**Kick-off: six-axis industrial robot arm with a battery-swap gripper**

Builders of battery-swap stations want an arm they can order from a catalogue. It draws the drive battery from under a small car's sill, carries it to a rack and brings back a charged one. We plan 1,000 a year.

**Load and motion**
- Payload is 210 kg at the tool face, gripper included. Reach is 2,700 mm from the base's turning axis to the wrist centre.
- The battery weighs 170 kg and is 620 mm wide, 440 mm deep and 150 mm high. It has two draw pins before its face and a lock pocket in each side. It needs up to 700 N to slide and is carried level.
- The three main axes reach 75°/s and the wrist axes 90°/s. The base turns through more than a full circle.
- The battery is set down within ±1 mm.
- Loss of power or air must never release the battery.

**Site**
- The floor has eight M20 anchors on a 912 mm circle. The floor fixing stays within 1,200 mm square.
- The complete unit, with gripper and floor fixing, weighs at most 2,000 kg.
- Protection is IP65.
- Our existing cabinet gives a 600 V link, 22 kW and 24 V. The site has air at 6 bar.
- The tool face follows ISO 9409-1-160-6-M10, so buyers can fit other tools.
- A technician can re-zero every axis without removing a cover.

**Cost and shop**
- Works cost should stay below €35,000 without the cabinet.
- We are a heavy machine builder. Our large mill places bores no closer than 0.06 mm, and we can cut straight gear teeth but no others.

# The design

## What the battery asks of the joints

The longest reach with the battery hanging level sets the loads. The battery's centre lies about 205 mm off the flange axis. Link masses are my estimates.

- **Shoulder (A2), arm level:** battery and gripper give 170 × 9.81 × 2.56 + 47 × 9.81 × 2.35 ≈ 5,350 N m. The wrist adds about 2,400 and the two links about 2,650, so 10,400 N m in all.
- **Elbow (A3):** battery and gripper give about 2,680 N m. With wrist and forearm it comes to about 4,030 N m.
- **Waist (A1):** it carries no weight torque, but about 3,200 kg m² of inertia.

Link lengths follow from the reach: 350 + 1,250 + √(1,100² + 55²) = 2,701 mm.

## Holding up the shoulder

| Option | Result |
|---|---|
| Larger A2 motor | 10,400 / (234 × 0.85) = 52 N m continuous, so a second motor type and amplifier |
| Coil spring | 32 to 40 kN over 226 mm is 35 N/mm, so 1,130 mm of deflection; too long for the column |
| Gas-loaded cylinder | fits a 390 mm barrel; chosen |

The cylinder has an 80 mm bore and a 36 mm rod. At 100 bar it pulls 4,009 mm² × 10 MPa = 40 kN, on a 194 mm lever: 7,800 N m. That leaves 2,600 N m for the motor. With the link arm upright the lever passes dead centre, and the motor alone holds the forearm's 4,030 N m. Leaned fully back with the forearm forward, the cylinder pulls forward with 35 kN × 0.185 m ≈ 6,500 N m and the weight pulls back with about 1,250, so the motor holds about 5,250. Two 2.5 l nitrogen bottles keep the pressure between 80 and 100 bar.

The rod's thread relief sees 40,000 / 452 mm² = 89 MPa. The 45 mm pins see about 90 MPa in bending.

Now one 5.5 kW motor and one pinion design serve A1, A2 and A3. This is the main choice made for the cost aim.

## Six drives from two motors

| Axis | Motor | Ratio | Speed | Holding load, N m | Rated, N m |
|---|---|---|---|---|---|
| A1 | 5.5 kW | 198 | 86°/s | 0 | 4,700 |
| A2 | 5.5 kW | 234 | 84°/s | 2,600 level; about 5,250 leaned fully back, forearm forward | 5,600 |
| A3 | 5.5 kW | 222 | 84°/s | 4,030 | 4,900 |
| A4 | 2.5 kW | 179 | 100°/s | 340 | 1,300 |
| A5 | 2.5 kW | 179 | 110°/s | 340 | 1,300 |
| A6 | 2.5 kW | 119 | 184°/s | 0 | 800 |

A1's peak of 11,500 N m gives 3.6 rad/s², so it reaches full speed in 0.4 s at full stretch.

The main reducers are bought two-stage cycloidal units whose angular-contact bearings also carry the links. At the elbow, sixteen M16 screws at 75 kN hold 16 × 75 × 0.107 × 0.15 = 19 kN m by friction, against a 12 kN m peak. Hard washers keep the pressure on the aluminium to 160 MPa.

## Keeping motors out of the wrist

Three 11 kg motors at the wrist would raise A3's load to about 4,480 of 4,900 N m. Their cables would also have to follow A4's ±350°. I put them behind the elbow, where they act as counterweight, and drive through three nested shafts: 45/35 mm, 30/22 mm and 17 mm solid.

- The A3 pinion crosses the forearm 55 mm above these shafts, which leaves 55 − 22.5 − 17.5 = 15 mm between faces.
- The A6 shaft turns at 184 / 6 × 119 = 3,650 rpm. Over its 944 mm bearing span it would whirl at about 2,300 rpm. A bronze bush at mid-length ties it to the stiffer A5 tube; over that tube's 900 mm span the two whirl together at about 4,600 rpm.
- The A4 and A5 motors drive by belts and sit on slides with ±4 mm of travel for tension.
- The A6 motor is in line with its shaft. A rigid sleeve would turn the mill's 0.06 mm error into about 0.8 kN on small bearings (24 mm motor shaft, 90 mm overhang). A greased bronze disc floats between two slotted hubs instead.

The swing housing and its reducer fill the space between the fork's cheeks. So the A5 and A6 shafts turn the corner 224 mm behind the bend axis, and belts outside the cheeks, under the covers, carry the motion forward. The six mitre gears are bought with ground flanks, since we cannot cut them.

## More than a full turn at the waist

A fixed stop would end A1 short of 360°. A dog under the column therefore throws a toggle over against either of two pads, which allows ±185°. Peak torque puts 11,500 / 0.272 = 42 kN on the dog.

## Taking and keeping the battery

- Two 32 mm air cylinders with a 440 mm stroke pull about 410 N each. One alone would miss the 700 N.
- The battery runs on ten rollers between two tongues, with 5 mm free at each side. The tongue noses are bevelled about 10 mm to lead it in.
- Springs drive two 20 mm bolts into the side pockets, and only air draws them. Together they take 6,600 N across, or 39 m/s² on 170 kg.
- Aluminium plates save payload; the same plates in steel would weigh 2.9 times as much.

## What each piece is made of

| Pieces | Material | Process, and what it asks |
|---|---|---|
| Base, column | ductile iron | sand cast, gantry milled; draft, and mostly 4 mm of stock on milled faces |
| Wrist neck, fork, swing housing | ductile iron | cored sand castings; iron for stiffness in 19 mm cheeks |
| Link arm, forearm | A356, T6 from the foundry | cored sand castings; the same walls in iron weigh 2.6 times as much |
| Wrist covers, connector box | A356 | sand cast, rims milled |
| Pinions | 16MnCr5 | turned, hobbed, hardened, ground |
| Drive shafts | 42CrMo4; A6 in 100Cr6 | bright stock, ground; seal and needle tracks hardened on A5 and A6 |
| Pulleys | C45 | turned, grooves milled |
| Coupling hubs, disc | 42CrMo4, CuSn12 | turned, slots and tongues milled |
| Balancer barrel, rod | S355 | honed tube; hard-chromed bar |
| Tool flange | 42CrMo4 | turned, drilled in a jig |
| Floor plate | S235 | flame cut, drilled in a jig |
| Gripper plates | 6061-T6 | laser cut |

At 1,000 a year, patterns and drilling jigs pay for themselves. A welded column would need more labour for each robot.

Motors, reducers, bearings, belts, bottles, buffers, air cylinders and valves are bought.

## Cables and the tool hose

All cables enter a sealed box at the base. The harness lies in a loop round the drum for A1, then climbs the link arm. No motor cable crosses the wrist. One conduit carries air and a 14-core cable to the gripper, and a coil beside the forearm holds its slack.

## Building and servicing it

1. Bolt the base to the plate; fit the waist reducer, column and A1 motor.
2. Add the link arm with its reducer and the A2 motor, then the forearm with its reducer and the A3 motor.
3. Build the wrist aside, slide its shafts into the rear pulleys and bolt on the neck. It draws off the same way.
4. Fit the motor plate, wrist motors and counterbalance.
5. Fit the gripper, lay the harness, fill and bleed the oil and zero the axes.

Each axis has a gauge cartridge on the outside, whose pin finds the bottom of a V notch.

## Check against the brief

| Target | Verdict |
|---|---|
| 210 kg payload | **Missed** by 3 %: 170 + 47 = 217 kg. On estimated masses the joints hold it within their ratings, but A2 only just, with 5,250 of 5,600 N m leaned fully back. Gas 16 K warmer uses that up (6,500 × 16 / 293 = 355 N m), so a lower gas pressure must be worked out. The gripper, with what locates the battery sideways, must come down to 210 − 170 = 40 kg; how stiff its plates stay has to be worked out |
| 2,700 mm reach | Met: 2,701 mm |
| 700 N to slide the battery | To be tested with the battery located sideways: 820 N at 6 bar, or about 740 N if seal friction takes a tenth |
| Battery held without power or air | Met at rest with both bolts home, which the controller requires before the arm carries a battery. Whether their 39 m/s² covers the hardest brake stop has to be worked out. In mid-stroke, check valves hold the pusher: to be tested |
| 75 and 90°/s | The drives are geared for 84 and 100°/s at least. To be tested loaded: at 75°/s and their worst poses, A2 needs 6.9 kW and A3 5.3 kW before gear losses, from 5.5 kW motors. Their short-time rating must cover this, 6.9 / 0.85 = 8.1 kW on A2 and 5.3 / 0.85 = 6.2 kW on A3. If only A2 falls short, a fifth less gas pressure brings its worst pose down to 10,400 − 0.8 × 7,800 = 4,160 N m, or 6.4 kW with losses; if the motors can't give that either, both axes need larger ones, with their amplifiers |
| More than a full turn | Met as drawn: 370°. Open until the stronger stops show how much of the spare 10° they use up |
| ±1 mm | **Missed** as drawn: the battery can lie 5 mm off to either side between the tongues. The gripper must locate it sideways, with a drag still to be worked out, as the pusher has only about 40 N to spare; then to be tested |
| Anchors, 1,200 mm square | Met: 1,050 mm plate, eight holes on 912 mm. The base covers the anchors' nuts, so on site the plate is anchored before the robot is bolted to it |
| 2,000 kg | Met on estimate: the budget is 1,657 kg, while my sum of the pieces is about 1,800 kg; to be weighed |
| IP65 | To be tested; the covers rely on sealant that isn't in the model yet |
| Tool face | Met for the 160 mm circle, six M10, pin hole and 100 mm recess; the 190 mm rim and the recess's 6 mm depth are still to be checked against the standard |
| 600 V, 22 kW | To be tested on the real cycle: the motors' ratings add up to 24 kW. If it asks more than 22 kW at once, the axes must be staggered. The 24 V side draws 6 × 1 + 0.25 + 0.5 = 6.75 A, to be checked against the cabinet |
| Re-zeroing with covers on | Met on all six axes |
| €35,000 | Not costed; bought parts and shop hours must be added up before release. Shared motors and pinions, the counterbalance and sand castings serve it |

Weak spots, all still open:
- The stops of A1, A2 and A3 bear the drives' peak torque, at 380 MPa at most in the pins; A5's 2,800 / 0.152 = 18 kN on a 30 mm buffer is still to be checked. None takes a crash at full speed. The A1 dog and the A2 and A3 pins then bend and are renewed. All four must be made to stop the loaded arm from full speed, on A1 ½ × 3,200 × 1.5² = 3,600 J. That may cost a few degrees of range, and A1 has only 370 − 360 = 10° to spare.
- The 176 mm wrist reducers are specials; catalogue units of that size carry less torque. Their maker must confirm the peaks of 2,800 and 1,700 N m, or the wrist needs larger ones.
- A4 and A6 have no hard stops. With the wrist bent far, a whole turn of A6 catches the hose on a cylinder, so the controller keeps A6 within half a turn each way there. The gripper spins freely only within about 105° of straight. The hose must be led clear of the cylinder, and both axes need stops or safety-rated limits.

The model that follows has none of the changes asked for above. I won't release it until they are all made and the motors' short-time rating is settled.

design.py (build123d, millimetres) builds the pieces and their assembly, and ends with product, the parts list, where each made piece names the folder of its shop programs. Part 1 of 6:

FILE: design.py
"""Six-axis heavy robot arm (210 kg, reach 2700) on a floor plate, with a battery-swap gripper."""
import functools
import math
from bisect import bisect
from collections import defaultdict
from contextlib import contextmanager
from itertools import accumulate, combinations
from types import SimpleNamespace as Sizes

from build123d import *


X, Y, Z, ORIGIN = Vector(1, 0, 0), Vector(0, 1, 0), Vector(0, 0, 1), Vector(0, 0, 0)

# ---------------------------------------------------------------- axes and pose
SHOULDER = Vector(-350, 0, 750)
LINK_LENGTH, FORE_LENGTH, ELBOW_OFFSET, FLANGE_OUT = 1250, 1100, 55, 230
BASE_TURN, LINK_RISE, ELBOW_BEND, TOOL_TURN = 10, 36, 81, -38
PRESS, SHRUNK, SLIP, STOCK, DRAFT = 0.02, 0.04, 0.04, 4, 2  # interference of seats and of hubs, pilot clearance, machining stock, draft of bosses


def spaced(count, first=0):
    return [first + 360 * k / count for k in range(count)]


def journal(d):
    """A shaft ground to the middle of k6 or m6."""
    return d + (PRESS / 2 if d < 40 else PRESS)


def mirrored(*angles):
    """The angles of one quadrant, in all four."""
    return [b for a in angles for b in (a, 180 - a, 180 + a, -a)]


# ---------------------------------------------------------------- drives
# Two-stage cycloidal reducers; lengths count from the carrier's face
REDUCER = {
    "A1": Sizes(d=470, length=150, flange=(24, 58), pilot=410, circle=440, screw=16, screw_length=60, carrier=350, bolts=250, pins=66, notch=192, kg=125),
    "A2": Sizes(d=395, length=150, flange=(24, 58), pilot=335, circle=365, screw=16, screw_length=70, carrier=290, bolts=250, pins=78, notch=-63, kg=88),
    "A3": Sizes(d=325, length=125, flange=(24, 54), pilot=280, circle=302, screw=12, screw_length=55, carrier=244, bolts=214, pins=74, notch=90, kg=50),
}
CASE_ANGLES, CARRIER_ANGLES, CRANK_ANGLES = spaced(20, 9), mirrored(9, 27, 63, 81), spaced(3)
SPUR = Sizes(module=1.5, pinion=18, wheel=54, width=20, backlash=0.1)
CYCLOID = Sizes(t=18, z=(53, 73), throw=1.5, cam=40, journal=36)
CRANK_RADIUS = SPUR.module * (SPUR.pinion + SPUR.wheel) / 2
PINION = Sizes(start=6, socket=48, bored_to=62, socket_to=72, journal=35, neck=154, teeth=(169, 193))
MOTOR_WALL = 45  # from a motor's seat to the carrier's face
# Single-stage hollow-shaft cycloidal reducers of A4 and A5, and the flat one of A6: built for this wrist by the gear maker, in no catalogue
HAND_REDUCER = Sizes(d=176, length=65, flange=50, pilot=142, circle=160, carrier=126, bolts=98, bore=45, ratio=179)
FLANGE_REDUCER = Sizes(d=176, length=50, flange=38, pilot=110, circle=158, carrier=126, bolts=76, bore=17, ring=45, ratio=119)
HAND_CASE_ANGLES, HAND_CARRIER_ANGLES, FLANGE_BOLT_ANGLES = spaced(12, 15), mirrored(15, 45), spaced(10)
MAIN_MOTOR = Sizes(square=190, corner=120, flange=16, length=262, pilot=180, circle=215, screw=12, shaft=32, out=58, key=10, body=188, sockets=((40, 162), (40, 205)), cap_screws=(-58, 58))
HAND_MOTOR = Sizes(square=132, corner=84, flange=12, length=190, pilot=110, circle=145, screw=8, shaft=24, out=50, key=8, body=150, sockets=((-18, 150), (18, 174)))
BEARINGS = {"6203": (17, 40, 12), "6403": (17, 62, 17), "6006": (30, 55, 13), "61803": (17, 26, 5), "61809": (45, 58, 7), "61912": (60, 85, 13), "61820": (100, 125, 13), "NNF5009": (45, 75, 40)}
NEEDLE_CUP = Sizes(bore=17, d=23, w=12, seat=13)  # HK1712, in the fork's oil
THRUST_WIDTH, CLIP_GROOVE, SHIM = 4, 1.35, 0.5
TENSIONER = Sizes(d=52, hub=36, throw=6, foot=25, top=49, at=Vector(112, 0, 9.8))  # eccentric roller inside each wrist belt
CORD = Sizes(d=3, groove=4, radial=2.5, axial=2.4, face=60)  # the reducers' O-rings, squeezed 17 and 20 %
SMALL_KEY, LOW_KEY = Sizes(w=5, h=5, length=14, sunk=3), Sizes(w=8, h=5, length=18, sunk=2)  # DIN 6885-1 and -3
# Ground Zerol mitre gears in oil baths, measured from the apex; a shim behind each sets the mesh. Their teeth are drawn without their curve
SMALL_MITRE = Sizes(module=3, teeth=17, face=9, bore=17, front=20, hub=32, land=24, back=38, shim=22)
LARGE_MITRE = Sizes(module=4, teeth=20, face=13, bore=30, front=40, hub=48, land=38, back=66, shim=37)
LIP_SEALS = {"Shaft seal 48": (48, 68, 10), "Shaft seal 35": (35, 47, 7), "Large cartridge seal": (30, 50, 7), "Small cartridge seal": (17, 35, 7), "Tube seal": (30, 40, 4), "Core shaft seal": (17, 23, 3)}
# Mastering: the pointed pin of a gauge cartridge finds the bottom of a 90 degree V notch in the next link, with A1 in mid-range, the link arm upright, the forearm level and the wrist straight
GAUGE = Sizes(thread=10, pin=4, notch=2, notch_length=6, A1=78, A2=27, A3=180, A4=Vector(289, 0, 99), A5=125, A6=218)
GAUGE_HOLDER = Sizes(w=44, t=10, y=97, screw=159, dowels=26, end=11)  # carries the A6 cartridge over the tool flange's rim
BELT_PITCH, BELT_WIDTH, PULLEY_WIDTH, REAR_TEETH, HAND_TEETH = 8, 20, 22, 30, 24
GROOVE = {HAND_TEETH: Sizes(depth=3.3, root=2.68, tip=0.87), REAR_TEETH: Sizes(depth=3.6, root=2.63, tip=1.02)}  # ISO 13050 H8M, for HTD 8M belts

# ---------------------------------------------------------------- floor plate and base
PLATE = Sizes(side=1050, t=40, corner=40)
LOOP = Sizes(d=16, span=110, height=85, sunk=20, inset=82)
BASE_R, DRUM_R, DRUM_T, DRUM_Z, FOOT_CIRCLE, FOOT_T = 495, 433, 1.5, (101, 299), 930, 45
FOOT_ANGLES, FOOT_SPREAD, BASE_FLOOR = mirrored(40), 7.5, 26
DRUM_ARC, DRUM_SCREWS, DRUM_SCREW_Z = 157, (-72, -24, 24, 72), 111
SUMP_FLOOR = 134  # 20 under the waist reducer: 8 l of oil, which swell by 0.3 l
# Trailing stop of A1: a dog under the column throws a toggle over against either buffer, which leaves more than a full turn
TOGGLE = Sizes(angle=135, r=264, z=80, t=40, pin=25, hub=30, length=196, head=28, crown=218, lean=29, lug=(160, 310), top=215, slot=130)
TOGGLE_BUFFER = Sizes(h=85, t=25, plate=8, z=167, screws=44)
BOX = Sizes(w=284, h=194, deep=130, t=6, lip=19, rim=12, y=470, z=182, gland=Vector(0, 45, 0), screws=(240, 100), lid_t=3, earth=Vector(-120, 0, 0), clinch=5.4)  # w and h inside
BOARD = Sizes(w=180, h=90, t=1.6, standoff=10)
BOARD_HOLES = [Vector(i * (BOARD.w / 2 - 5), j * (BOARD.h / 2 - 5), 0) for i, j in ((-1, -1), (0, -1), (1, -1), (-1, 1), (1, 1))]
BOARD_SOCKETS = [*((26 * k - 65, -28) for k in range(6)), (-76, 26)]  # six resolvers; supply and data
RESOLVER_PINS = ("EXC_{bank}", "SIN{axis}", "COS{axis}", "TEMP{axis}", "GND", "VMID", "VMID", "GND")
DATA_PINS = ("VIN", "RS485_A", "GND", "RS485_B")

# ---------------------------------------------------------------- column
DISC_R, WAIST_Z, SHOULDER_Y, HUB_R, COLUMN_FAR, COLUMN_WALL = 450, 304, 37, 226, 172, 16
# Side outlines from the far to the near face: y, edge rounding, front of the foot, rear, fall of the top edge
COLUMN_ROWS = [(COLUMN_FAR, 15, -330, 392, 4), (166, 7, -338, 400, 4), (148, 3, -345, 407, 3), (75, 1.5, -356, 417, 1), (0, 0, -360, 420, 0), (-55, 1, -350, 410, 8), (-110, 3, -325, 385, 22),
               (-160, 6, -293, 350, 38), (-205, 10, -255, 310, 50), (-245, 16, -205, 255, 52), (-268, 25, -160, 195, 46), (-276, 37, -120, 130, 40)]
COLUMN_TOP = [(-150, 905), (-60, 848), (50, 792), (160, 745), (260, 708), (340, 678), (420, 640)]  # x, z
COLUMN_BLEND = [(322, 30), (331, 17), (343, 8), (359, 2), (385, -5)]  # z, spread: the walls run out into the disc
SHOULDER_WEB = Sizes(r=209, y=90, lean=27, t=18)  # ties the hub to the far wall; it leans to pass between the link arm's hub and the way to the waist motor
TAIL_X, TAIL_Y = 462, -100
FORK_POCKET = Sizes(length=420, w=160, h=100, wall=5, r=12, x=-48, y=-322, z=542)
POCKET_PLATE = Sizes(w=240, h=70, t=15, x=70, screws=(-93, -31, 31, 93), wall=22)  # screwed from inside the column
CABLE_R, CLAMP_H, CLAMP_PITCH = 355, 66, 66  # the harness's circle in the drum; its clamps
SHOULDER_BUFFER = SHOULDER + Vector(293, 178, 0).rotate(Axis.Y, 33)
# The stops are met 3 to 5 degrees past the ranges of A1 to A3. Their pins bear the drives' peak torque (380 MPa at most); a crash at speed bends them, and they are renewed
STOP = Sizes(d=40, sunk=70, wall=48, out=50, head=50, head_t=8, buffer=70)
DOG = Sizes(d=50, r=272, out=68, shank=45)  # the toggle's head meets its side squarely, and its shoulder bears under the column
WAIST_DOG = Vector(DOG.r, 0, WAIST_Z + 4).rotate(Axis.Z, TOGGLE.angle + 90)
OIL_PORT = Vector(155, 0, 0)  # through the column's floor and the waist reducer's carrier

# ---------------------------------------------------------------- counterbalance
PIVOT, LEVER = Vector(480, 275, 545), Vector(45, 275, 195)  # on the column; on the link arm
PIN_SEAT = 26  # from the counterbalance's middle plane to the faces that carry its pins
PIN_FOOT = Sizes(d=56, deep=62)
BARREL = Sizes(d=110, bore=80, start=85, end=475, circle=95)
SLEEVE = Sizes(bore=70, z=(-16, 12), rings=(-10, 6), seat=12.5)  # centres the barrel on the manifold and seals the two
GLAND = Sizes(cord=2.5, deep=2, wide=3.4)  # static O-rings, squeezed 20 % in grooves filled to 72 %
LEAD_IN = Sizes(less=3, length=4)  # the 20 degree cone that a seal is pushed over
MANIFOLD = Sizes(t=60, far=-110, near=66, top=145, rise=112, ports=(-84, 38), faced=2, guide=46, guide_ring=22)
ROD = Sizes(d=36, length=410, sunk=22, eye=60, front_eye=95, thread=27, pitch=2, threaded=36, piston=40, head=-35, ring=-8)
BOTTLE = Sizes(d=114, length=530, strap=335, strap_w=25, saddle_t=12)  # charged to 75 bar; the stroke's 0.9 l raises the oil from 80 to 100 bar

# ---------------------------------------------------------------- link arm
LINK_NEAR, LINK_PART, LINK_WALL, LINK_HUB, LINK_HEAD, ELBOW_Y = 190, 208, 18, 218, 236, 195
LINK_ROWS = [(-1240, -118, 116, 300), (-1100, -124, 119, 318), (-950, -136, 120, 330), (-740, -158, 119, 350), (-450, -188, 118, 378), (-290, -202, 120, 388),
             (-170, -208, 140, 392), (-30, -210, 185, 392)]  # x, front edge, rear edge, far face
LINK_SCOOPS = [[(40, 214), (-35, 214), (-217, 410), (40, 410)], [(-1300, 228), (-1182, 228), (-1110, 285), (-975, 290), (-915, 410), (-1300, 410)]]  # x, y; the harness enters here
LINK_CLAMPS = (Vector(-150, 302, -30), Vector(-1010, 239, 0))
# x, width, floor, roof: the walls thicken where the box opens; they land on the shoulder's hub, and the mouth at the elbow is arched
LINK_DUCT = [(-1210, 170, 235, 304), (-1040, 145, 235, 304), (-950, 145, 235, 304), (-850, 300, 195, 415), (-330, 360, 195, 415), (-130, 280, 195, 415), (0, 260, 195, 415)]
LINK_ARCH = 40
LINK_PORT = Vector(-807, LINK_NEAR, 0)
STOP_LUGS, LUG_R, LINK_HUB_R = (127, -47), 255, 204

# ---------------------------------------------------------------- forearm
FORE_FRONT, FORE_REAR, MOTOR_PLATE_T, MOTOR_PITCH, ELBOW_MOTOR_Y, FORE_WALL = -620, 180, 16, 160, -97, 16
SLIDE = Sizes(w=186, h=140, t=10, screws=(154, 96), travel=4)  # carries each outer wrist motor, 4 either way; a screw draws its belt tight
SPIGOT = Sizes(foot=50, sunk=11, collar=56, bore=40, out=13)  # stands in the motor plate and carries the rear pulleys' second bearing
TUBE_ROWS = [(FORE_FRONT - 9, -168, 58, 113), (-560, -171, 72, 120), (-470, -175, 88, 128), (-320, -178, 94, 131), (-180, -178, 95, 130), (-110, -174, 94, 119), (-30, -160, 80, 88)]  # x, bottom, top, half width
FIN_ROWS = [(-480, -140, 30, 36), (-370, -170, 55, 55), (-190, -202, 84, 80), (-100, -226, 126, 98), (0, -256, 168, 104), (80, -284, 194, 104), (140, -303, 203, 101), (FORE_REAR + STOCK, -309, 205, 98)]
FORE_PORT = Vector(-427, -119, -44)
BRACKET = Sizes(x=-310, z=96, w=60, t=8, y=(-75, 385), screws=[(x, y) for x in (-18, 18) for y in (30, 70)], clamps=(338, -25))
BRANCH = Sizes(fork=52, leg=52, angle=38, d=54, room=46, bores=(35, 42))  # the Y piece where the motor and the tool conduit part
ARCH_CLAMP = Vector(30, -129, 142)

# ---------------------------------------------------------------- wrist; x counts from the wrist centre toward the elbow
NECK = Sizes(front=312, rear=FORE_LENGTH + FORE_FRONT, bore=178, circle=204, heads=425, angles=spaced(8, 22.5))
FORK = Sizes(root=305, half=95, gap=76, head=112, apex=224, cross_bore=86, cartridge=112, cartridge_circle=99, ring=84, out=110)
# The swing housing meets a buffer in the fork's crotch 1 degree past each end of A5; the crotch is bevelled to leave the buffer its stroke
BEND_BUFFER = Sizes(d=30, h=30, stud=10, angle=126, solid=131, along=152, out=88)
COVER_ROWS = [(FORK.half - 3, 4), (108, 5.5), (124, 9), (139, 15), (150, 23), (156, 32), (159, 46)]  # y, inset from the fork's outline
COVER_ROOM = [(FORK.half - 25, 21), (FORK.half - 3, 20), (110, 21), (124, 22.5), (138, 26), (147, 30), (151, 38)]
COVER_SCREWS = [(x, s * z) for x, z in ((-90, 43), (-26, 96), (52, 89), (150, 76), (250, 62)) for s in (1, -1)]
COVER_SEAT = 118
SWING = Sizes(r=95, half=72, collar=63, carrier=-45, face=170, bore=62, trunnion=100, circle=80, ring=62)
FLANGE = Sizes(d=190, t=22, circle=160, recess=100, heads=16.5, angles=spaced(6, 30))  # ISO 9409-1-160-6-M10
# Nested drive shafts: diameter, bore, front and rear end, middles of the two keys and the hardened track from the front end
SHAFTS = {"A4": Sizes(d=45, bore=35, start=325, end=1190, keys=(20, 853)), "A5": Sizes(d=30, bore=22, start=266, end=1220, keys=(12, 938), hard=(30, 52)), "A6": Sizes(d=17, bore=0, start=244, end=1242, keys=(9, 988), hard=(19, 45))}
PULLEY_END = 143  # outer face of the wrist's pulleys

# ---------------------------------------------------------------- gripper; x along the rails, z from the flange face
ADAPTER = Sizes(d=184, t=35, circle=155, dowels=110)
SADDLE = Sizes(x=(-310, 165), w=230)
DECK = Sizes(x=(-200, 165), w=950, t=12, windows=(-235, 235))
DECK_UNDER = -ADAPTER.t - 2 * DECK.t
# The battery, 620 x 440 x 150 and 170 kg, has two draw pins before its face and a lock pocket in each side
CAGE = Sizes(half=345, t=15, h=235, cheek_screws=(-170, -30, 110), wall_screws=(-290, -170, 170, 290), saddle_screws=(-90, 90), corner_screws=(-81, -200, -270), beam=44)
TONGUE = Sizes(x=(-400, 60), z=(-294, -185), bevel=15, lead=38, rollers=range(-345, 0, 85), roller_z=-275, shank=12)  # rollers KR32: 12 of plain stud, 13 of M12x1.5
LOCK = Sizes(at=Vector(-95, -220, 0), side=48, length=72, bolt=20, bush=26, stroke=25, out=23, port=24, switch=48)  # a spring drives each bolt home, air draws it
RAIL = Sizes(side=48, length=534, y=205, z=-255, stroke=440, screws=32.5, rod=12, out=36, thread=40, ports={"front": 17, "rear": 519}, port=9.73, port_pitch=0.907)  # ISO 15552, bore 32, ports G1/8
SWITCH = Sizes(w=5, sunk=3.5, h=5, length=30)  # magnetic switches, clamped in the cylinders' slots
PUSHER = Sizes(w=500, h=40, t=15, gap=30, hooks=(-120, 120), absorbers=(-140, 140))
VALVE_BOX = Sizes(w=190, h=155, deep=150, seam=85, screws=(140, 70))

# ================================================================ features
FEATURES, _recording = {}, []


def piece(make):
    """Builds a piece once, and keeps the list of its machined features for its programs."""
    @functools.cache
    @functools.wraps(make)
    def built(*variant):
        _recording.append([])
        part = make(*variant)
        FEATURES[id(part)] = _recording.pop()
        return part
    return built


def note(kind, **sizes):
    if _recording:
        _recording[-1].append(Sizes(kind=kind, **sizes))


def at(point, way=Z, side=None):
    """A frame at a point, with its z along way and its x along side."""
    return Plane(origin=point, z_dir=way, x_dir=side or (Y if abs(way.X) > 0.9 else X - way * way.X)).location


def spot(frame, *point):
    return (frame * Pos(*point)).position


def toward(frame, way):
    return spot(frame, *way) - frame.position


def ring(centre, axis, d, angles):
    return [spot(at(centre, axis) * Rot(0, 0, a), d / 2, 0, 0) for a in angles]


def grid(frame, w, h):
    return [spot(frame, i * w / 2, j * h / 2, 0) for i in (-1, 1) for j in (-1, 1)]


def spun(profile, frames=(Location(),), mode=Mode.ADD):
    """Revolves a section of (r, z) about the z axis of each frame."""
    solid = Solid.revolve(Face(Wire.make_polygon([(r, 0, z) for r, z in profile])), 360, Axis.Z)
    add([solid.moved(f) for f in frames], mode=mode)


def turned(outside, inside=(), edge=0.5):
    """A turned body: (diameter, from z, to z) of each outer and inner step in rising z, with chamfered ends. A step with one z ends a cone."""
    def line(steps, sign):
        points = [(d / 2, z) for d, *ends in steps for z in ends]
        (r0, z0), (r1, z1) = points[0], points[-1]
        head = [(r0 - sign * edge, z0), (r0, z0 + edge)] if r0 and len(steps[0]) == 3 else points[:1]
        tail = [(r1, z1 - edge), (r1 - sign * edge, z1)] if r1 and len(steps[-1]) == 3 else points[-1:]
        return head + points[1:-1] + tail
    outer, inner = line(outside, 1), line(inside or [(0, outside[0][1], outside[-1][2])], -1)
    note("turned", outer=outer, inner=inner)
    spun(outer + inner[::-1])


def sealed(d, play, z0, z1, *rings):
    """The steps of a spigot for a bore d, with grooves for O-rings at these z."""
    ends = [z0, *(z + s * GLAND.wide / 2 for z in rings for s in (-1, 1)), z1]
    return [(d - 2 * GLAND.deep if k % 2 else d - play, a, b) for k, (a, b) in enumerate(zip(ends, ends[1:]))]


def boss(point, way, d, height, mode=Mode.ADD):
    """A drafted boss whose face, d across, lies at the point and looks along way."""
    spun([(0, 0), (d / 2 - 2, 0), (d / 2, -2), (d / 2 + height * math.tan(math.radians(DRAFT)), -height), (0, -height)], [at(point, way)], mode)


def drilled(points, way, d, depth, through=True, reamed=False, tip=0):
    note("hole", points=[Vector(p) for p in points], way=way, d=d, depth=depth, through=through, reamed=reamed)
    spun([(0, 0), (d / 2, 0), (d / 2, depth), (0, depth + tip)], [at(p, way) for p in points], Mode.SUBTRACT)


COARSE = {3: 0.5, 4: 0.7, 5: 0.8, 6: 1, 8: 1.25, 10: 1.5, 12: 1.75, 16: 2, 20: 2.5, 24: 3}
CLEAR = {3: 3.4, 4: 4.5, 5: 5.5, 6: 6.6, 8: 9, 10: 11, 12: 13.5, 16: 17.5, 20: 22, 24: 26}


def tapped(points, way, d, depth, through=False, pitch=None):
    pitch = pitch or COARSE[d]
    core, deeper = round(d - pitch + 0.01, 1), depth if through else depth + 2 * pitch
    note("thread", points=[Vector(p) for p in points], way=way, d=d, depth=depth, through=through, pitch=pitch, core=core, deeper=deeper)
    spun([(0, 0), (d / 2, 0), (d / 2, depth), *([] if through else [(core / 2, depth), (core / 2, deeper)]), (0, deeper)], [at(p, way) for p in points], Mode.SUBTRACT)


def spot_faced(floors, way, d, height):
    """Counterbores and spot faces, given by their floors."""
    note("spot", points=[Vector(p) for p in floors], way=way, d=d, height=height)
    spun([(0, 0), (d / 2, 0), (d / 2, -height), (0, -height)], [at(p, way) for p in floors], Mode.SUBTRACT)


def back_faced(points, way, screw, wall, stock):
    """Screw holes through a wall, spot-faced on its far side."""
    d, floors = 1.5 * screw + 2, [p + way * wall for p in points]
    drilled(points, way, CLEAR[screw], wall + stock)
    note("back", points=floors, way=way, d=d, hole=CLEAR[screw], wall=wall, height=stock)
    spun([(0, 0), (d / 2, 0), (d / 2, stock), (0, stock)], [at(p, way) for p in floors], Mode.SUBTRACT)


def gauge_seat(frame, wall):
    tapped([frame.position], toward(frame, -Z), GAUGE.thread, 10, pitch=1)
    drilled([frame.position], toward(frame, -Z), GAUGE.pin + 1, wall)


def notch(point, way, side):
    """A mastering notch: a 90 degree V that runs along side."""
    deep, half, frame = GAUGE.notch, GAUGE.notch_length / 2, at(point, way, side)
    note("vee", point=Vector(point), way=way, side=side, length=2 * half, depth=deep)
    with BuildSketch(Plane(origin=point, x_dir=way, z_dir=side)) as section:
        Polygon((-1, -deep - 1), (deep, 0), (-1, deep + 1), align=None)
    extrude(section.sketch, half, both=True, mode=Mode.SUBTRACT)
    spun([(0, -1), (deep + 1, -1), (0, deep)], [frame * Pos(s * half, 0, 0) * Rot(0, 0, 90) for s in (-1, 1)], Mode.SUBTRACT)


def gauge_point(gear, centre, axis, angle):
    """Over the front land of a main reducer's case."""
    return ring(centre, axis, gear.pilot - 13, [angle])[0]


def ridge(point, way, size, height=20):
    """Drafts a cast face that crosses the parting y = 0: it falls away to both sides."""
    fall = size / 2 * math.tan(math.radians(1.1))
    with BuildSketch(Plane(origin=point, x_dir=Y, z_dir=Y.cross(way))) as section:
        Polygon((-size / 2, -fall), (0, 0), (size / 2, -fall), (size / 2, height), (-size / 2, height), align=None)
    extrude(section.sketch, size / 2, both=True, mode=Mode.SUBTRACT)


def seat(floor, way, d, height, spigot=0, lead=0):
    """A round milled seat, given by its floor; lead is the chamfer at the mouth of a fit."""
    note("seat", point=Vector(floor), way=way, d=d, height=height, spigot=spigot, lead=lead)
    mouth = [(d / 2, lead - height), (d / 2 + lead, -height)] if lead else [(d / 2, -height)]
    spun([(spigot / 2, 0), (d / 2, 0), *mouth, (spigot / 2, -height)], [at(floor, way)], Mode.SUBTRACT)


def milled(floor, way, w, h, height, r=11, side=None):
    """A flat or a pocket with round corners, given by its floor; w lies along side."""
    frame = at(floor, -way, side)
    note("pocket", point=Vector(floor), way=way, w=w, h=h, r=r, height=height, side=toward(frame, X))
    block(frame, w, h, height, r, Mode.SUBTRACT)


def block(frame, w, h, height, r=0, mode=Mode.ADD, taper=0):
    with BuildSketch(Plane(frame)) as outline:
        RectangleRounded(w, h, r) if r else Rectangle(w, h)
    extrude(outline.sketch, height, dir=toward(frame, Z), taper=taper, mode=mode)


def key_of(d):
    return SMALL_KEY if d < 20 else LOW_KEY


def key_seat(d, z):
    key = key_of(d)
    note("slot", point=Vector(d / 2 - key.sunk, 0, z), way=-X, w=key.length, h=key.w, height=key.sunk + 0.5, side=Z)
    with BuildSketch(Plane(at((d / 2 - key.sunk, 0, z), X, Z))) as outline:
        SlotOverall(key.length, key.w)
    extrude(outline.sketch, key.h, mode=Mode.SUBTRACT)


def keyway(d, z0, z1, w=None):
    key = key_of(d)
    w, to = w or key.w, d / 2 + key.h - key.sunk + 0.3
    note("keyway", w=w, to=to, z0=z0, z1=z1)
    block(Pos(to / 2, 0, z0), to, w, z1 - z0, mode=Mode.SUBTRACT)


def between(table, x):
    k = min(max(bisect([a for a, _ in table], x), 1), len(table) - 1)
    (x0, y0), (x1, y1) = table[k - 1], table[k]
    return y0 + (y1 - y0) * (x - x0) / (x1 - x0)


def evened(rows, count):
    """Rows at even steps, on curves through the given ones that never overshoot them."""
    steps = [b[0] - a[0] for a, b in zip(rows, rows[1:])]
    rates = [[(v - u) / h for u, v in zip(a, b)] for a, b, h in zip(rows, rows[1:], steps)]
    slopes = [rates[0], *([2 * p * q / (p + q) if p * q > 0 else 0 for p, q in zip(a, b)] for a, b in zip(rates, rates[1:])), rates[-1]]
    for i in range(count):
        x = rows[0][0] + sum(steps) * i / (count - 1)
        k = min(bisect([r[0] for r in rows], x), len(steps)) - 1
        h, t = steps[k], (x - rows[k][0]) / steps[k]
        yield [(1 + 2 * t) * (1 - t) ** 2 * a + t * (1 - t) ** 2 * h * p + t * t * (3 - 2 * t) * b + t * t * (t - 1) * h * q for a, b, p, q in zip(rows[k], rows[k + 1], slopes[k], slopes[k + 1])]


def limb(rows, fullness, parting=0, count=14):
    """A smooth body along x through rows (x, z0, z1, y0, y1), drafted both ways from y = parting. Fullness of the near and far half: 2 is an ellipse, 6 nearly square."""
    def half(x, z0, z1, high, power):
        lean, turns = 0.03 * abs(high), [k * math.pi / 400 for k in range(401)]
        rise = [math.sin(t) ** (2 / power) if 0 < k < 400 else 0 for k, t in enumerate(turns)]
        fine = [Vector(x, parting + high * r, (z0 + z1) / 2 + ((z1 - z0) / 2 - lean * r) * math.copysign(abs(math.cos(t)) ** (2 / power), math.cos(t))) for t, r in zip(turns, rise)]
        run = [0, *accumulate(math.hypot((b.Y - a.Y) / high, 2 * (b.Z - a.Z) / (z1 - z0)) for a, b in zip(fine, fine[1:]))]
        spots = [(bisect(run, s := run[-1] * k / 12) - 1, s) for k in range(1, 12)]
        points = [fine[0], *(fine[i] + (fine[i + 1] - fine[i]) * ((s - run[i]) / (run[i + 1] - run[i])) for i, s in spots), fine[-1]]
        return Edge.make_spline(points, [Vector(0, way * high, -lean) * (run[-1] / 12) for way in (1, -1)], parameters=list(range(13)), scale=False)
    return Solid.make_loft([Wire([half(x, z0, z1, y0 - parting, fullness[0]), half(x, z0, z1, y1 - parting, fullness[1])]) for x, z0, z1, y0, y1 in evened(rows, count)])


def side_plane(y):
    """A sketch plane at y, with x and z as in the piece."""
    return Plane.XZ.offset(-y)


def lobe(a, ra, b, rb, y):
    """The outline round two circles, at (x, z) a and b, in the plane y."""
    a, b = Vector(a[0], y, a[1]), Vector(b[0], y, b[1])
    along = (b - a).normalized()
    left, right = (along.rotate(Axis.Y, s * math.degrees(math.acos((ra - rb) / (b - a).length))) for s in (1, -1))
    return Wire([Edge.make_line(a + left * ra, b + left * rb), Edge.make_three_point_arc(b + left * rb, b + along * rb, b + right * rb),
                 Edge.make_line(b + right * rb, a + right * ra), Edge.make_three_point_arc(a + right * ra, a - along * ra, a + left * ra)])


def lug(a, ra, b, rb, levels):
    """A cast lug round two circles, through levels (y, inset)."""
    add(Solid.make_loft([lobe(a, ra - inset, b, rb - inset, y) for y, inset in levels], ruled=True))


def half_tooth(module, teeth, r, backlash):
    """Half the angle that a 20 degree involute tooth takes at radius r."""
    involute = lambda a: math.tan(a) - a
    base = module * teeth / 2 * math.cos(math.radians(20))
    return (math.pi / 2 - backlash / module) / teeth + involute(math.radians(20)) - involute(math.acos(min(base / r, 1)))


def spur_teeth(teeth, z0, z1):
    pitch = SPUR.module * teeth / 2
    root, tip, base = pitch - 1.25 * SPUR.module, pitch + SPUR.module, pitch * math.cos(math.radians(20))
    polar = lambda r, a: Vector(r * math.cos(a), r * math.sin(a), z0)
    edges = []
    for middle in map(math.radians, spaced(teeth)):
        rising, falling = ([polar(r, middle + s * half_tooth(SPUR.module, teeth, r, SPUR.backlash)) for r in (root, max(base, root), pitch, tip)] for s in (-1, 1))
        for flank in (rising, falling):
            edges += [Edge.make_three_point_arc(*flank[1:]), *([Edge.make_line(*flank[:2])] if base > root else [])]
        edges += [Edge.make_line(rising[-1], falling[-1]), Edge.make_line(falling[0], rising[0].rotate(Axis.Z, 360 / teeth))]
    extrude(Face(Wire(edges)), z1 - z0, dir=Z)


# ================================================================ floor plate and base
FOOT_BOLTS = ring((0, 0, FOOT_T), Z, FOOT_CIRCLE, [a + s * FOOT_SPREAD for a in FOOT_ANGLES for s in (-1, 1)])
FOOT_PINS = ring(ORIGIN, Z, FOOT_CIRCLE, FOOT_ANGLES[::2])
LOOPS = [Rot(0, 0, a) * Pos(PLATE.side / 2 - LOOP.inset, LOOP.inset - PLATE.side / 2, 0) * Rot(0, 0, 45) for a in (0, 180)]
PEDESTAL_Z = WAIST_Z - REDUCER["A1"].flange[1]
DRUM_HALVES = [Rot(0, 0, -90 + s * (DRUM_ARC / 2 + 0.1)) for s in (1, -1)]
DRUM_SCREW_FRAMES = [half * Rot(0, 0, a) * at((DRUM_R, 0, DRUM_SCREW_Z), X) for half in DRUM_HALVES for a in DRUM_SCREWS]
BOX_SEAT = Pos(0, BOX.y, BOX.z) * Rot(DRAFT, 0, 0) * at(ORIGIN, Y, -X)  # on the drafted faces of the two rear posts
BASE_CLAMP = Rot(0, 0, 48) * at((CABLE_R, 0, BASE_FLOOR + 6), Z, -Y)
SUMP_DRAIN = Rot(0, 0, 190) * at((258, 0, SUMP_FLOOR + 7), X)  # on the milled face of a rib
TOGGLE_PIVOT = Rot(0, 0, TOGGLE.angle) * at((TOGGLE.r, 0, TOGGLE.z), X)
BUFFER_SEATS = [Pos(s * TOGGLE.slot, TOGGLE_BUFFER.z - TOGGLE.z, 0) * Rot(0, 0, s * 1.1) * at(ORIGIN, X * -s) for s in (1, -1)]  # the slot's ends, parallel to the lug's drafted ends
BUFFER_WALL = TOGGLE.lug[1] / 2 - TOGGLE.slot - (TOGGLE_BUFFER.z - 6) * math.tan(math.radians(1.1))
BUFFER_SCREWS = [Vector(s * TOGGLE_BUFFER.screws / 2, 0, 0) for s in (-1, 1)]
BASE_GATE = Vector(0, BASE_R + 2, 5)
BASE_DRAINS = ring((0, 0, BASE_FLOOR), Z, 740, spaced(8, 22.5))


@piece
def make_floor_plate():
    with BuildPart() as plate:
        block(at(ORIGIN, -Z), PLATE.side, PLATE.side, PLATE.t, PLATE.corner)
        tapped([p - Z * FOOT_T for p in FOOT_BOLTS], -Z, 24, PLATE.t, through=True)
        drilled(FOOT_PINS, -Z, 20, PLATE.t, reamed=True)
        drilled(ring(ORIGIN, Z, 912, mirrored(15, 75)), -Z, 24, PLATE.t)  # for the floor's M20 anchors, whose nuts stand in the base's grooves
        drilled([spot(f, s * LOOP.span / 2, 0, 0) for f in LOOPS for s in (-1, 1)], -Z, LOOP.d + 0.5, LOOP.sunk, through=False)
    return plate.part


@piece
def make_lifting_loop():
    r, leg = LOOP.span / 2, LOOP.height - LOOP.span / 2
    with BuildPart() as loop:
        with BuildLine(Plane.XZ) as path:
            Line((-r, -LOOP.sunk), (-r, leg))
            ThreePointArc((-r, leg), (0, LOOP.height), (r, leg))
            Line((r, leg), (r, -LOOP.sunk))
        with BuildSketch(Plane((-r, 0, -LOOP.sunk))):
            Circle(LOOP.d / 2)
        sweep(path=path.wire())
    return loop.part


@functools.cache
def base_skin():
    with BuildPart() as skin:
        with BuildSketch(Plane.XZ) as section:
            Polygon((0, 5), (BASE_R, 5), (BASE_R - 2, 38), (DRUM_R + 9, 99), (DRUM_R, 99), (DRUM_R - 0.45, 122), (421, 122), (417, BASE_FLOOR), (247, BASE_FLOOR), (240, PEDESTAL_Z + STOCK), (0, PEDESTAL_Z + STOCK), align=None)
            for corner, radius in (((247, BASE_FLOOR), 30), ((417, BASE_FLOOR), 30), ((BASE_R - 2, 38), 12)):  # the harness glides in the wide corners
                fillet(section.vertices().sort_by_distance((*corner, 0))[0], radius)
        revolve(axis=Axis.Z)
        for a in FOOT_ANGLES:
            block(Rot(0, 0, a) * at((445, 0, 6), -Z), 76, 190, 6 + STOCK, 30, taper=3)
            block(Rot(0, 0, a) * Pos(FOOT_CIRCLE / 2 + 11, 0, FOOT_T + 3), 82, 180, 80, 26, Mode.SUBTRACT, taper=-1.5)
        boss((0, -FOOT_CIRCLE / 2 - 2, FOOT_T + 3), -Z, 52, 60, Mode.SUBTRACT)
        block(BASE_CLAMP * Pos(0, 0, -14), 42, 98, 14 + STOCK, 14, taper=3)
        block(Rot(0, 0, TOGGLE.angle) * Pos(TOGGLE.r - 33, 0, 6), *TOGGLE.lug, TOGGLE.top - 6, 30, taper=1.1)
        block(SUMP_DRAIN * at((0, 6 - SUMP_DRAIN.position.Z, -14), Y), 52, 40, SUMP_FLOOR + 20, 8, taper=1.1)
        for s in (-1, 1):  # posts for the connector box
            block(Pos(s * 128, BOX.y - 20 + (BOX.z - 5) * math.tan(math.radians(DRAFT)), 5), 72, 40, PEDESTAL_Z + STOCK - 5, 13, taper=DRAFT)
        block(Pos(BASE_GATE - Y * 8), 80, 16, 28, 4, taper=1.2)  # pad for the ingate
    return skin.part


@functools.cache
def base_rooms():
    """The oil sump under the waist reducer, the hollow below it, the toggle's slot, and the grooves that lighten the rim"""
    r = REDUCER["A1"].pilot / 2 - STOCK
    with BuildPart() as sump:
        spun([(0, SUMP_FLOOR), (222, SUMP_FLOOR), (226, SUMP_FLOOR + 4), (225, PEDESTAL_Z - 60), (r, PEDESTAL_Z - 36), (r, PEDESTAL_Z + STOCK), (r - 4, PEDESTAL_Z + 48), (0, PEDESTAL_Z + 48)])
    with BuildPart() as hollow:
        spun([(0, -35), (146, -35), (150, 5), (150, 19), (220, 19), (230, 29), (227, SUMP_FLOOR - 22), (217, SUMP_FLOOR - 12), (0, SUMP_FLOOR - 12)])
    with BuildPart() as slot:
        mouth = Rot(0, 0, TOGGLE.angle) * Pos(TOGGLE.r, 0, TOGGLE.top)
        floor, rim = (spot(BUFFER_SEATS[0], z - TOGGLE_BUFFER.z, 0, 0).X for z in (46, TOGGLE.top))
        with BuildSketch(Plane(TOGGLE_PIVOT * Pos(0, -TOGGLE.z, 0))):
            Polygon((-floor, 46), (floor, 46), (rim, TOGGLE.top), (-rim, TOGGLE.top), align=None)
        extrude(amount=TOGGLE.t / 2 + 1, both=True)
        block(mouth, TOGGLE.t + 2, 2 * rim, 60, taper=DRAFT)
    groove = Face(Wire.make_polygon([(434, 0, -25), (478, 0, -25), (480, 0, 5), (478, 0, 34), (442, 0, 76), (434, 0, 76), (432, 0, 5)]))
    return [sump.part, hollow.part, slot.part, *(Solid.revolve(groove, arc, Axis.Z).rotate(Axis.Z, start) for start, arc in ((-25, 50), (155, 50), (55, 70), (235, 30), (275, 30)))]


@piece
def make_base():
    gear = REDUCER["A1"]
    with BuildPart() as base:
        add(base_skin())
        add(base_rooms(), mode=Mode.SUBTRACT)
        drilled(BASE_DRAINS, -Z, 7, BASE_FLOOR - 5)  # drains, by which it is also held for milling
        milled(BASE_GATE + Vector(0, 11, 29), Z, 110, 24, 29)
        for a in FOOT_ANGLES:
            milled(spot(Rot(0, 0, a), 445, 0, 0), Z, 100, 214, STOCK, side=toward(Rot(0, 0, a), X))
        seat((0, 0, PEDESTAL_Z), -Z, 500, STOCK)
        seat((0, 0, PEDESTAL_Z - 22), -Z, gear.pilot, 22, lead=1)
        tapped(ring((0, 0, PEDESTAL_Z), Z, gear.circle, CASE_ANGLES), -Z, gear.screw, 30)
        clamp_seat(BASE_CLAMP, STOCK)
        spot_faced(FOOT_BOLTS, -Z, 48, 3)
        drilled(FOOT_BOLTS, -Z, CLEAR[24], FOOT_T)
        drilled(ring((0, 0, FOOT_T + 3), Z, FOOT_CIRCLE, [*FOOT_ANGLES, -90]), -Z, 20, FOOT_T + 3, reamed=True)
        for frame in DRUM_SCREW_FRAMES:
            tapped([frame.position], toward(frame, -Z), 6, 14, through=True)
        tapped(grid(BOX_SEAT, *BOX.screws), toward(BOX_SEAT, -Z), 8, 16)
        tapped([spot(BOX_SEAT, *BOX.earth)], toward(BOX_SEAT, -Z), 6, 14)
        milled(spot(SUMP_DRAIN, 0, -14, 12), -Z, 24, 80, 34, side=toward(SUMP_DRAIN, Z))
        tapped([SUMP_DRAIN.position], toward(SUMP_DRAIN, -Z), 16, 13, pitch=1.5)
        drilled([SUMP_DRAIN.position], toward(SUMP_DRAIN, -Z), 12, 36)
        drilled([spot(TOGGLE_PIVOT, 0, 0, 46)], toward(TOGGLE_PIVOT, -Z), TOGGLE.pin, 84, reamed=True)
        drilled([spot(TOGGLE_PIVOT, 0, 0, DRUM_R + 4 - TOGGLE.r)], toward(TOGGLE_PIVOT, -Z), TOGGLE.pin + 1, 20)  # the reamer and the toggle's pin pass through the rim
        drilled([spot(TOGGLE_PIVOT, 0, 5 - TOGGLE.z, 0)], Z, 7, 41)  # drains the slot
        for frame in BUFFER_SEATS:
            drilled([spot(TOGGLE_PIVOT * frame, *(p - Z * BUFFER_WALL)) for p in BUFFER_SCREWS], toward(TOGGLE_PIVOT * frame, Z), CLEAR[8], BUFFER_WALL)
    return base.part


@piece
def make_drum_cover():
    with BuildPart() as cover:
        with BuildSketch(Plane.XZ.rotated((0, 0, -DRUM_ARC / 2))):
            with Locations((DRUM_R, DRUM_Z[0])):
                Rectangle(DRUM_T, DRUM_Z[1] - DRUM_Z[0], align=Align.MIN)
        revolve(axis=Axis.Z, revolution_arc=DRUM_ARC)
        for a in DRUM_SCREWS:
            drilled([spot(Rot(0, 0, a), DRUM_R - 1, 0, DRUM_SCREW_Z)], toward(Rot(0, 0, a), X), 7.5, 4)
    return cover.part


LID_SCREWS = [Vector(k * (BOX.w + 22) / 4, s * (BOX.h + 26) / 2, BOX.deep) for k in range(-2, 3) for s in (-1, 1)] + grid(Pos(0, 0, BOX.deep), BOX.w + 26, (BOX.h + 26) / 3)
LID_SEAL = Sizes(w=BOX.w + 10, h=BOX.h + 10, r=15)
BOARD_SEAT = at((0, -BOX.h / 2, BOX.deep / 2 + 5), Y)
MOTOR_SOCKET = Sizes(at=Vector(0, 55, 0), cutout=(112, 35), screws=(130, 32))  # heavy-duty size 24 B
ROUND_SOCKETS = {"Data socket": (Vector(-100, -25, 0), 20), "Tool socket": (Vector(60, 0, 0), 16), "Air inlet": (Vector(105, 0, 0), 16)}


@functools.cache
def box_skin():
    with BuildPart() as skin:
        face = at(Z * (BOX.deep + 3), -Z)
        block(face, BOX.w + 2 * BOX.lip, BOX.h + 2 * BOX.lip, BOX.rim + 3, 8, taper=DRAFT)
        block(face, BOX.w + 3 * BOX.t, BOX.h + 3 * BOX.t, BOX.deep + 3, 19, taper=1.2)
    return skin.part


@functools.cache
def box_rooms():
    with BuildPart() as room:
        block(Pos(0, 0, BOX.t), BOX.w, BOX.h, BOX.deep + 3 - BOX.t, 10)
        fillet(room.faces().sort_by(Axis.Z)[0].edges(), 3)
        block(Pos(0, 0, BOX.deep + 3), BOX.w, BOX.h, 50, 10, taper=DRAFT)
    return [room.part]


@piece
def make_connector_box():
    """A closed casting with a cable gland toward the drum and an O-ring under its lid; its screws are set in sealant"""
    with BuildPart() as box:
        add(box_skin())
        add(box_rooms(), mode=Mode.SUBTRACT)
        milled(Z * BOX.deep, -Z, BOX.w + 70, BOX.h + 70, 3)
        note("track", point=Z * (BOX.deep - CORD.axial), way=-Z, d=CORD.groove, height=CORD.axial, **vars(LID_SEAL))
        with BuildSketch(Plane.XY.offset(BOX.deep)):
            for grown, mode in ((CORD.groove, Mode.ADD), (-CORD.groove, Mode.SUBTRACT)):
                RectangleRounded(LID_SEAL.w + grown, LID_SEAL.h + grown, LID_SEAL.r + grown / 2, mode=mode)
        extrude(amount=-CORD.axial, mode=Mode.SUBTRACT)
        seat(BOX.gland + Z * BOX.t, Z, 63.5, BOX.t)
        drilled(grid(Location(), *BOX.screws), Z, CLEAR[8], BOX.t)
        drilled([BOX.earth], Z, CLEAR[6], BOX.t)
        tapped([spot(BOARD_SEAT, p.X, p.Y, -1.5 * BOX.t) for p in BOARD_HOLES], Y, 3, 1.5 * BOX.t, through=True)
        tapped(LID_SCREWS, -Z, 4, BOX.rim, through=True)
    return box.part


@piece
def make_connector_plate():
    with BuildPart() as plate:
        block(Location(), BOX.w + 2 * BOX.lip, BOX.h + 2 * BOX.lip, BOX.lid_t, 8)
        block(Pos(MOTOR_SOCKET.at), *MOTOR_SOCKET.cutout, BOX.lid_t, 3, Mode.SUBTRACT)
        drilled([p - Z * BOX.deep for p in LID_SCREWS], Z, 4.8, BOX.lid_t)
        drilled(grid(Pos(MOTOR_SOCKET.at), *MOTOR_SOCKET.screws), Z, BOX.clinch, BOX.lid_t)
        for point, d in ROUND_SOCKETS.values():
            drilled([point], Z, d + 0.5, BOX.lid_t)
    return plate.part


@piece
def make_resolver_board():
    with BuildPart() as board:
        block(Location(), BOARD.w, BOARD.h, BOARD.t)
        drilled(BOARD_HOLES, Z, 3.2, BOARD.t)
    return board.part


# ================================================================ column
WAIST_MOTOR_Z, SHOULDER_MOTOR_Y = WAIST_Z + MOTOR_WALL, SHOULDER_Y - MOTOR_WALL
WEB_FACE = Plane(at(SHOULDER + Vector(SHOULDER_WEB.r, SHOULDER_WEB.y, 0), X.rotate(Axis.Z, -SHOULDER_WEB.lean)))
POCKET_SEAT = at((FORK_POCKET.x, FORK_POCKET.y + POCKET_PLATE.t, FORK_POCKET.z), -Y)
POCKET_SCREWS = [Vector(POCKET_PLATE.x + x, 0, 0) for x in POCKET_PLATE.screws]
TAIL_SEAT = Pos(TAIL_X - 9, 22, 478) * Rot(0, -7, 0) * at(ORIGIN, X)
TAIL_COVER = Sizes(w=224, h=280, t=12, screws=(180, 230), window=(146, 196))
BUMPER_SEAT = at((408, TAIL_Y + 2, 388), -Y)
BUMPER = Sizes(w=112, h=108, t=85, screws=50)
DRUM_CLAMPS = {name: Rot(0, 0, angle) * at((CABLE_R, 0, WAIST_Z + sunk), -Z, Y) for name, angle, sunk in (("loop", -60, 6), ("drum", 12, 2))}
DECK_CLAMP = at((40, 345, 322.5), Z, -X)
COLUMN_JACKS = ring((0, 0, 330), Z, 830, (70, 100, 115, 130, 240, 260, 280, 300))
CABLE_HOLE, HOIST_BOSS = Vector(-160, COLUMN_FAR - COLUMN_WALL - 1, 402), Vector(-285, 0, 982)
OIL_FILLER = Pos(OIL_PORT + Z * (WAIST_MOTOR_Z + STOCK))
# The waist's oil bath is bled here as it is filled: the drilling rises from under the input seal to the far wall
OIL_BLEED = Pos(0, COLUMN_FAR + 1, WAIST_Z + 39) * Rot(6, 0, 0) * at(ORIGIN, Y)
FAR_DECK, NEAR_DECK = (Pos(0, 0, WAIST_Z + 28) * Rot(a, 0, 0) for a in (-1.1, 1.1))  # the disc's two drafted halves
WAIST_GAUGE = FAR_DECK * Pos(gauge_point(REDUCER["A1"], ORIGIN, Z, GAUGE.A1))
SHOULDER_GAUGE = at(gauge_point(REDUCER["A2"], SHOULDER + Y * (SHOULDER_MOTOR_Y - STOCK), Y, GAUGE.A2), -Y)
COLUMN_BOLTS = [NEAR_DECK * Pos(174, -352, 0), at((345, -190, 585), -Y)]  # they close spare fixing threads


def lean(z):
    """The column's near wall leans out toward its foot by this factor."""
    return 1 + 0.28 * (SHOULDER.Z - z) / SHOULDER.Z

def column_outline(y, inset, front, rear, fall):
    back = front - COLUMN_ROWS[4][2]
    hub = [(SHOULDER.X + (HUB_R - inset) * math.cos(a), SHOULDER.Z + (HUB_R - inset) * math.sin(a)) for a in map(math.radians, range(220, 59, -20))]
    top = [(x, between(COLUMN_TOP, x) - fall - inset) for x in (-135 + (rear + 95) * k / 5 for k in range(6))]
    side = [(front - 8, 312), (front, 360), (-370 + 0.9 * back, 420), (-408 + 0.6 * back, 482), (-468 + 0.24 * back, 545), *hub, *top, (rear - 9, top[-1][1] - 32), (rear - 2, top[-1][1] - 85), (rear, 440), (rear + 6, 312)]
    return [Vector(x, y * lean(z) if y < 0 else y, z) for x, z in side]


def column_foot(z, spread):
    """The walls' plan at their foot, from the far wall round the near side to the tail."""
    ends = [(front, y) for y, _, front, _, _ in COLUMN_ROWS[2:]] + [(x, COLUMN_ROWS[-1][0]) for x in (-80, 0, 80)] + [(rear, y) for y, _, _, rear, _ in COLUMN_ROWS[:4:-1]]
    plan = [Vector(x, y * lean(z) if y < 0 else y, 0) for x, y in ends]
    points = [p + p.normalized() * (spread if 0 < k < len(plan) - 1 else -6) + Z * z for k, p in enumerate(plan)]
    return Wire([Edge.make_spline(points, parameters=[0, *accumulate(map(math.dist, ends, ends[1:]))]), Edge.make_line(points[-1], points[0])])


@functools.cache
def column_skin():
    middle = column_outline(*COLUMN_ROWS[7])
    knots = [0, *accumulate((b - a).length for a, b in zip(middle, middle[1:]))]
    outlines = [column_outline(*row) for row in COLUMN_ROWS]
    with BuildPart() as skin:
        with Locations((0, 0, WAIST_Z + 13)):
            Cylinder(DISC_R, 34)
        ridge(Z * (WAIST_Z - 2), -Z, 2 * DISC_R + 10)
        ridge(Z * (WAIST_Z + 28), Z, 2 * DISC_R + 10)
        fillet(skin.edges().filter_by(GeomType.LINE, reverse=True), 4)
        boss(Z * (WAIST_Z - 10), -Z, REDUCER["A1"].carrier + 20, 18)
        ridge(Z * (WAIST_Z - 9), -Z, 380)
        boss(HOIST_BOSS, Z, 96, 60)
        add(Solid.make_loft([Wire([Edge.make_spline(p, parameters=knots), Edge.make_line(p[-1], p[0])]) for p in outlines]))
        add(Solid.make_loft([column_foot(*row) for row in COLUMN_BLEND]))
        for y, inset in ((TAIL_Y, 10), (TAIL_Y + 10, 2), (0, 0), (152, 3), (162, 11)):  # the tail
            with BuildSketch(side_plane(y)) as tail:
                Polygon((335 + inset, 312 + inset), (TAIL_X + 16 - inset, 312 + inset), (TAIL_X - 23 - inset, 630 - inset), (335 + inset, 630 - inset), align=None)
                fillet(tail.vertices(), 24 - inset)
        loft(ruled=True)
        lug((385, 495), 95, (PIVOT.X, PIVOT.Z), 54, ((150, 0), (198, 2), (201, 5)))  # the counterbalance's rear pivot
        pin_boss(PIVOT, 60)
        boss(SHOULDER_BUFFER + Y * STOCK, Y, 76, 20)
        block(POCKET_SEAT * Pos(POCKET_PLATE.x, 0, -22), POCKET_PLATE.w, POCKET_PLATE.h, 26, 20, taper=5)
        for x in (-65, 85):
            boss((x, -292, 655), -Y, 36, 14)
        boss(COLUMN_BOLTS[1].position, -Y, 36, 50)
        block(BUMPER_SEAT, BUMPER.w + 4, BUMPER.h + 4, 150, 14, Mode.SUBTRACT, taper=-1.5)
        block(TAIL_SEAT, TAIL_COVER.w + 6, TAIL_COVER.h + 40, 20, 11, Mode.SUBTRACT)  # the core forms the tail cover's seat
        with BuildPart(mode=Mode.SUBTRACT):  # room for the link arm's hub
            boss(SHOULDER + Y * SHOULDER_WEB.y, -Y, 468, 90)
            split(bisect_by=WEB_FACE, keep=Keep.BOTTOM)
        boss((-470, 90, 545), -Y, 76, 90, Mode.SUBTRACT)
        boss(SHOULDER + Y * (SHOULDER_Y + 5), -Y, 402, 50, Mode.SUBTRACT)  # room for the reducer
    return skin.part


@functools.cache
def column_rooms():
    """The well of the waist motor and the recess of the shoulder motor, with a cable way between them."""
    def plan(z, bulge):
        side = [(400, 0), (365, -107), (293, -197), (238, -234), (180, -254), (100, -261), (0, -261)]
        side += [(front + 26 - bulge * (0.6 + 0.004 * (front + 360)), y) for front, y in ((-130, -259), (-205, -234), (-255, -197), (-325, -107), (-360, 0))]
        points = [Vector(380, COLUMN_FAR - COLUMN_WALL, z), *(Vector(x, y * lean(z), z) for x, y in side), Vector(-318 - 0.6 * bulge, COLUMN_FAR - COLUMN_WALL, z)]
        return Wire([Edge.make_spline(points, parameters=[0, 155, 280, 405, 475, 535, 615, 715, 860, 935, 995, 1110, 1230, 1385]), Edge.make_line(points[-1], points[0])])
    with BuildPart() as well:
        add(Solid.make_loft([plan(WAIST_MOTOR_Z + STOCK, 0), plan(420, 10), plan(500, 85), plan(1000, 85)], ruled=True))
        block(TAIL_SEAT * Pos(0, 0, -110), *TAIL_COVER.window, 130, 30)
        with BuildSketch(side_plane(200)):
            with Locations((SHOULDER.X, SHOULDER.Z)):
                Circle(214)
                with Locations((48, -24)):
                    Circle(173)
                Polygon((214, 0), (205, 300), (-300, 300), (-300, -214), (0, -214), align=None)
        extrude(amount=600, mode=Mode.SUBTRACT)
        with BuildPart(mode=Mode.SUBTRACT):
            with BuildSketch(side_plane(200)):
                with Locations((SHOULDER.X, SHOULDER.Z)):
                    Circle(254)
            extrude(amount=170)
            split(bisect_by=WEB_FACE.offset(SHOULDER_WEB.t), keep=Keep.BOTTOM)
        centre = (SHOULDER.X, SHOULDER.Z)
        add(Solid.make_loft([lobe(centre, r, (SHOULDER.X + out, SHOULDER.Z - 0.5 * out), tip, y) for y, r, out, tip in
                             ((SHOULDER_MOTOR_Y - STOCK, 178, 40, 150), (-36, 196, 40, 166), (-195, 192, 46, 161), (-232, 173, 54, 153), (-340, 170, 54, 150))], ruled=True))
        block(Pos(-232, -182, 490), 76, 100, 170, 35)
        boss(SHOULDER_BUFFER - Y * STOP.wall, -Y, 68, 44, Mode.SUBTRACT)
    return [well.part]


@piece
def make_column():
    waist, shoulder = REDUCER["A1"], REDUCER["A2"]
    with BuildPart() as column:
        add(column_skin())
        add(column_rooms(), mode=Mode.SUBTRACT)
        drilled(COLUMN_JACKS, -Z, 7, 28)  # it is screwed to the mill's table by these
        seat(Z * (WAIST_Z - 4), Z, waist.carrier + 26, STOCK + 2)
        for face, way, gear in ((Vector(0, 0, WAIST_Z), -Z, waist), (SHOULDER + Y * SHOULDER_Y, Y, shoulder)):
            motor = face - way * MOTOR_WALL
            seat(face, -way, gear.carrier, 4 if gear is waist else 5, lead=1)
            motor_seat(motor, way, STOCK)
            seat(motor + way * 16, way, 68, 11, lead=1)  # shaft seal 48 x 68 x 10
            seat(face + way, way, 56, MOTOR_WALL - 15)
            back_faced(ring(face, way, gear.bolts, CARRIER_ANGLES), -way, 16, MOTOR_WALL, STOCK)
        milled(spot(Rot(0, 0, 50), CABLE_R - 6, 0, WAIST_Z + 26), Z, 64, 230, 30, 31, toward(Rot(0, 0, 50), X))  # the harness rises here
        for frame in DRUM_CLAMPS.values():
            clamp_seat(frame, 5, 9)
        clamp_seat(DECK_CLAMP, 5, 14, through=True)
        pin_seat(PIVOT)
        stop_seat(SHOULDER_BUFFER, 80, STOP.wall + 1)
        milled(spot(POCKET_SEAT, POCKET_PLATE.x, 0, 0), Y, POCKET_PLATE.w + 10, POCKET_PLATE.h + 10, 8)
        back_faced([spot(POCKET_SEAT, *p) for p in POCKET_SCREWS], Y, 12, POCKET_PLATE.wall, 8)
        seat(CABLE_HOLE, -Y, 70, COLUMN_WALL + 2)  # to the waist and shoulder motors
        tapped([HOIST_BOSS], -Z, 24, 26)
        seat(WAIST_DOG, Z, DOG.d + 6, STOCK)
        seat(WAIST_DOG + Z * (DOG.shank + 1), Z, STOP.d, DOG.shank + 1, lead=1)
        tapped([OIL_BLEED.position], toward(OIL_BLEED, -Z), 16, 13, pitch=1.5)
        drilled([OIL_BLEED.position], toward(OIL_BLEED, -Z), 12, 150)
        tapped([OIL_FILLER.position], -Z, 16, 13, pitch=1.5)
        drilled([OIL_FILLER.position], -Z, 10, MOTOR_WALL + STOCK)
        gauge_seat(WAIST_GAUGE, 24)
        gauge_seat(SHOULDER_GAUGE, 55)
        for frame, through in zip(COLUMN_BOLTS, (True, False)):
            tapped([frame.position], toward(frame, -Z), 16, 19, through)
        tapped([spot(BUMPER_SEAT, 15, s * BUMPER.screws / 2, 0) for s in (-1, 1)], Y, 10, 18)
        tapped(grid(TAIL_SEAT, *TAIL_COVER.screws), toward(TAIL_SEAT, -Z), 8, 16)
    return column.part


def motor_seat(point, way, height):
    milled(point, way, MAIN_MOTOR.square + 4, MAIN_MOTOR.square + 4, height, 20)
    seat(point + way * 5, way, MAIN_MOTOR.pilot, 5, lead=0.5)
    tapped(ring(point, way, MAIN_MOTOR.circle, spaced(4, 45)), way, MAIN_MOTOR.screw, 23)


def clamp_seat(frame, height, depth=12, through=False):
    """A flat with two threads for a conduit clamp; the conduit runs along the frame's x."""
    milled(frame.position, toward(frame, -Z), 48, 104, height, side=toward(frame, X))
    tapped([spot(frame, 0, s * CLAMP_PITCH / 2, 0) for s in (-1, 1)], toward(frame, -Z), 6, depth + 1, through)


def pin_boss(point, height):
    boss(point - Y * (PIN_SEAT - STOCK), Y, 92, height)
    boss(point - Y * (PIN_SEAT + 37), -Y, PIN_FOOT.d - 10, 50, Mode.SUBTRACT)


def pin_seat(point):
    face = point - Y * PIN_SEAT
    seat(face, -Y, 98, STOCK)
    seat(face - Y * PIN_FOOT.deep, -Y, PIN_FOOT.d, PIN_FOOT.deep, lead=1)
    tapped([face - Y * PIN_FOOT.deep], -Y, 12, 22)
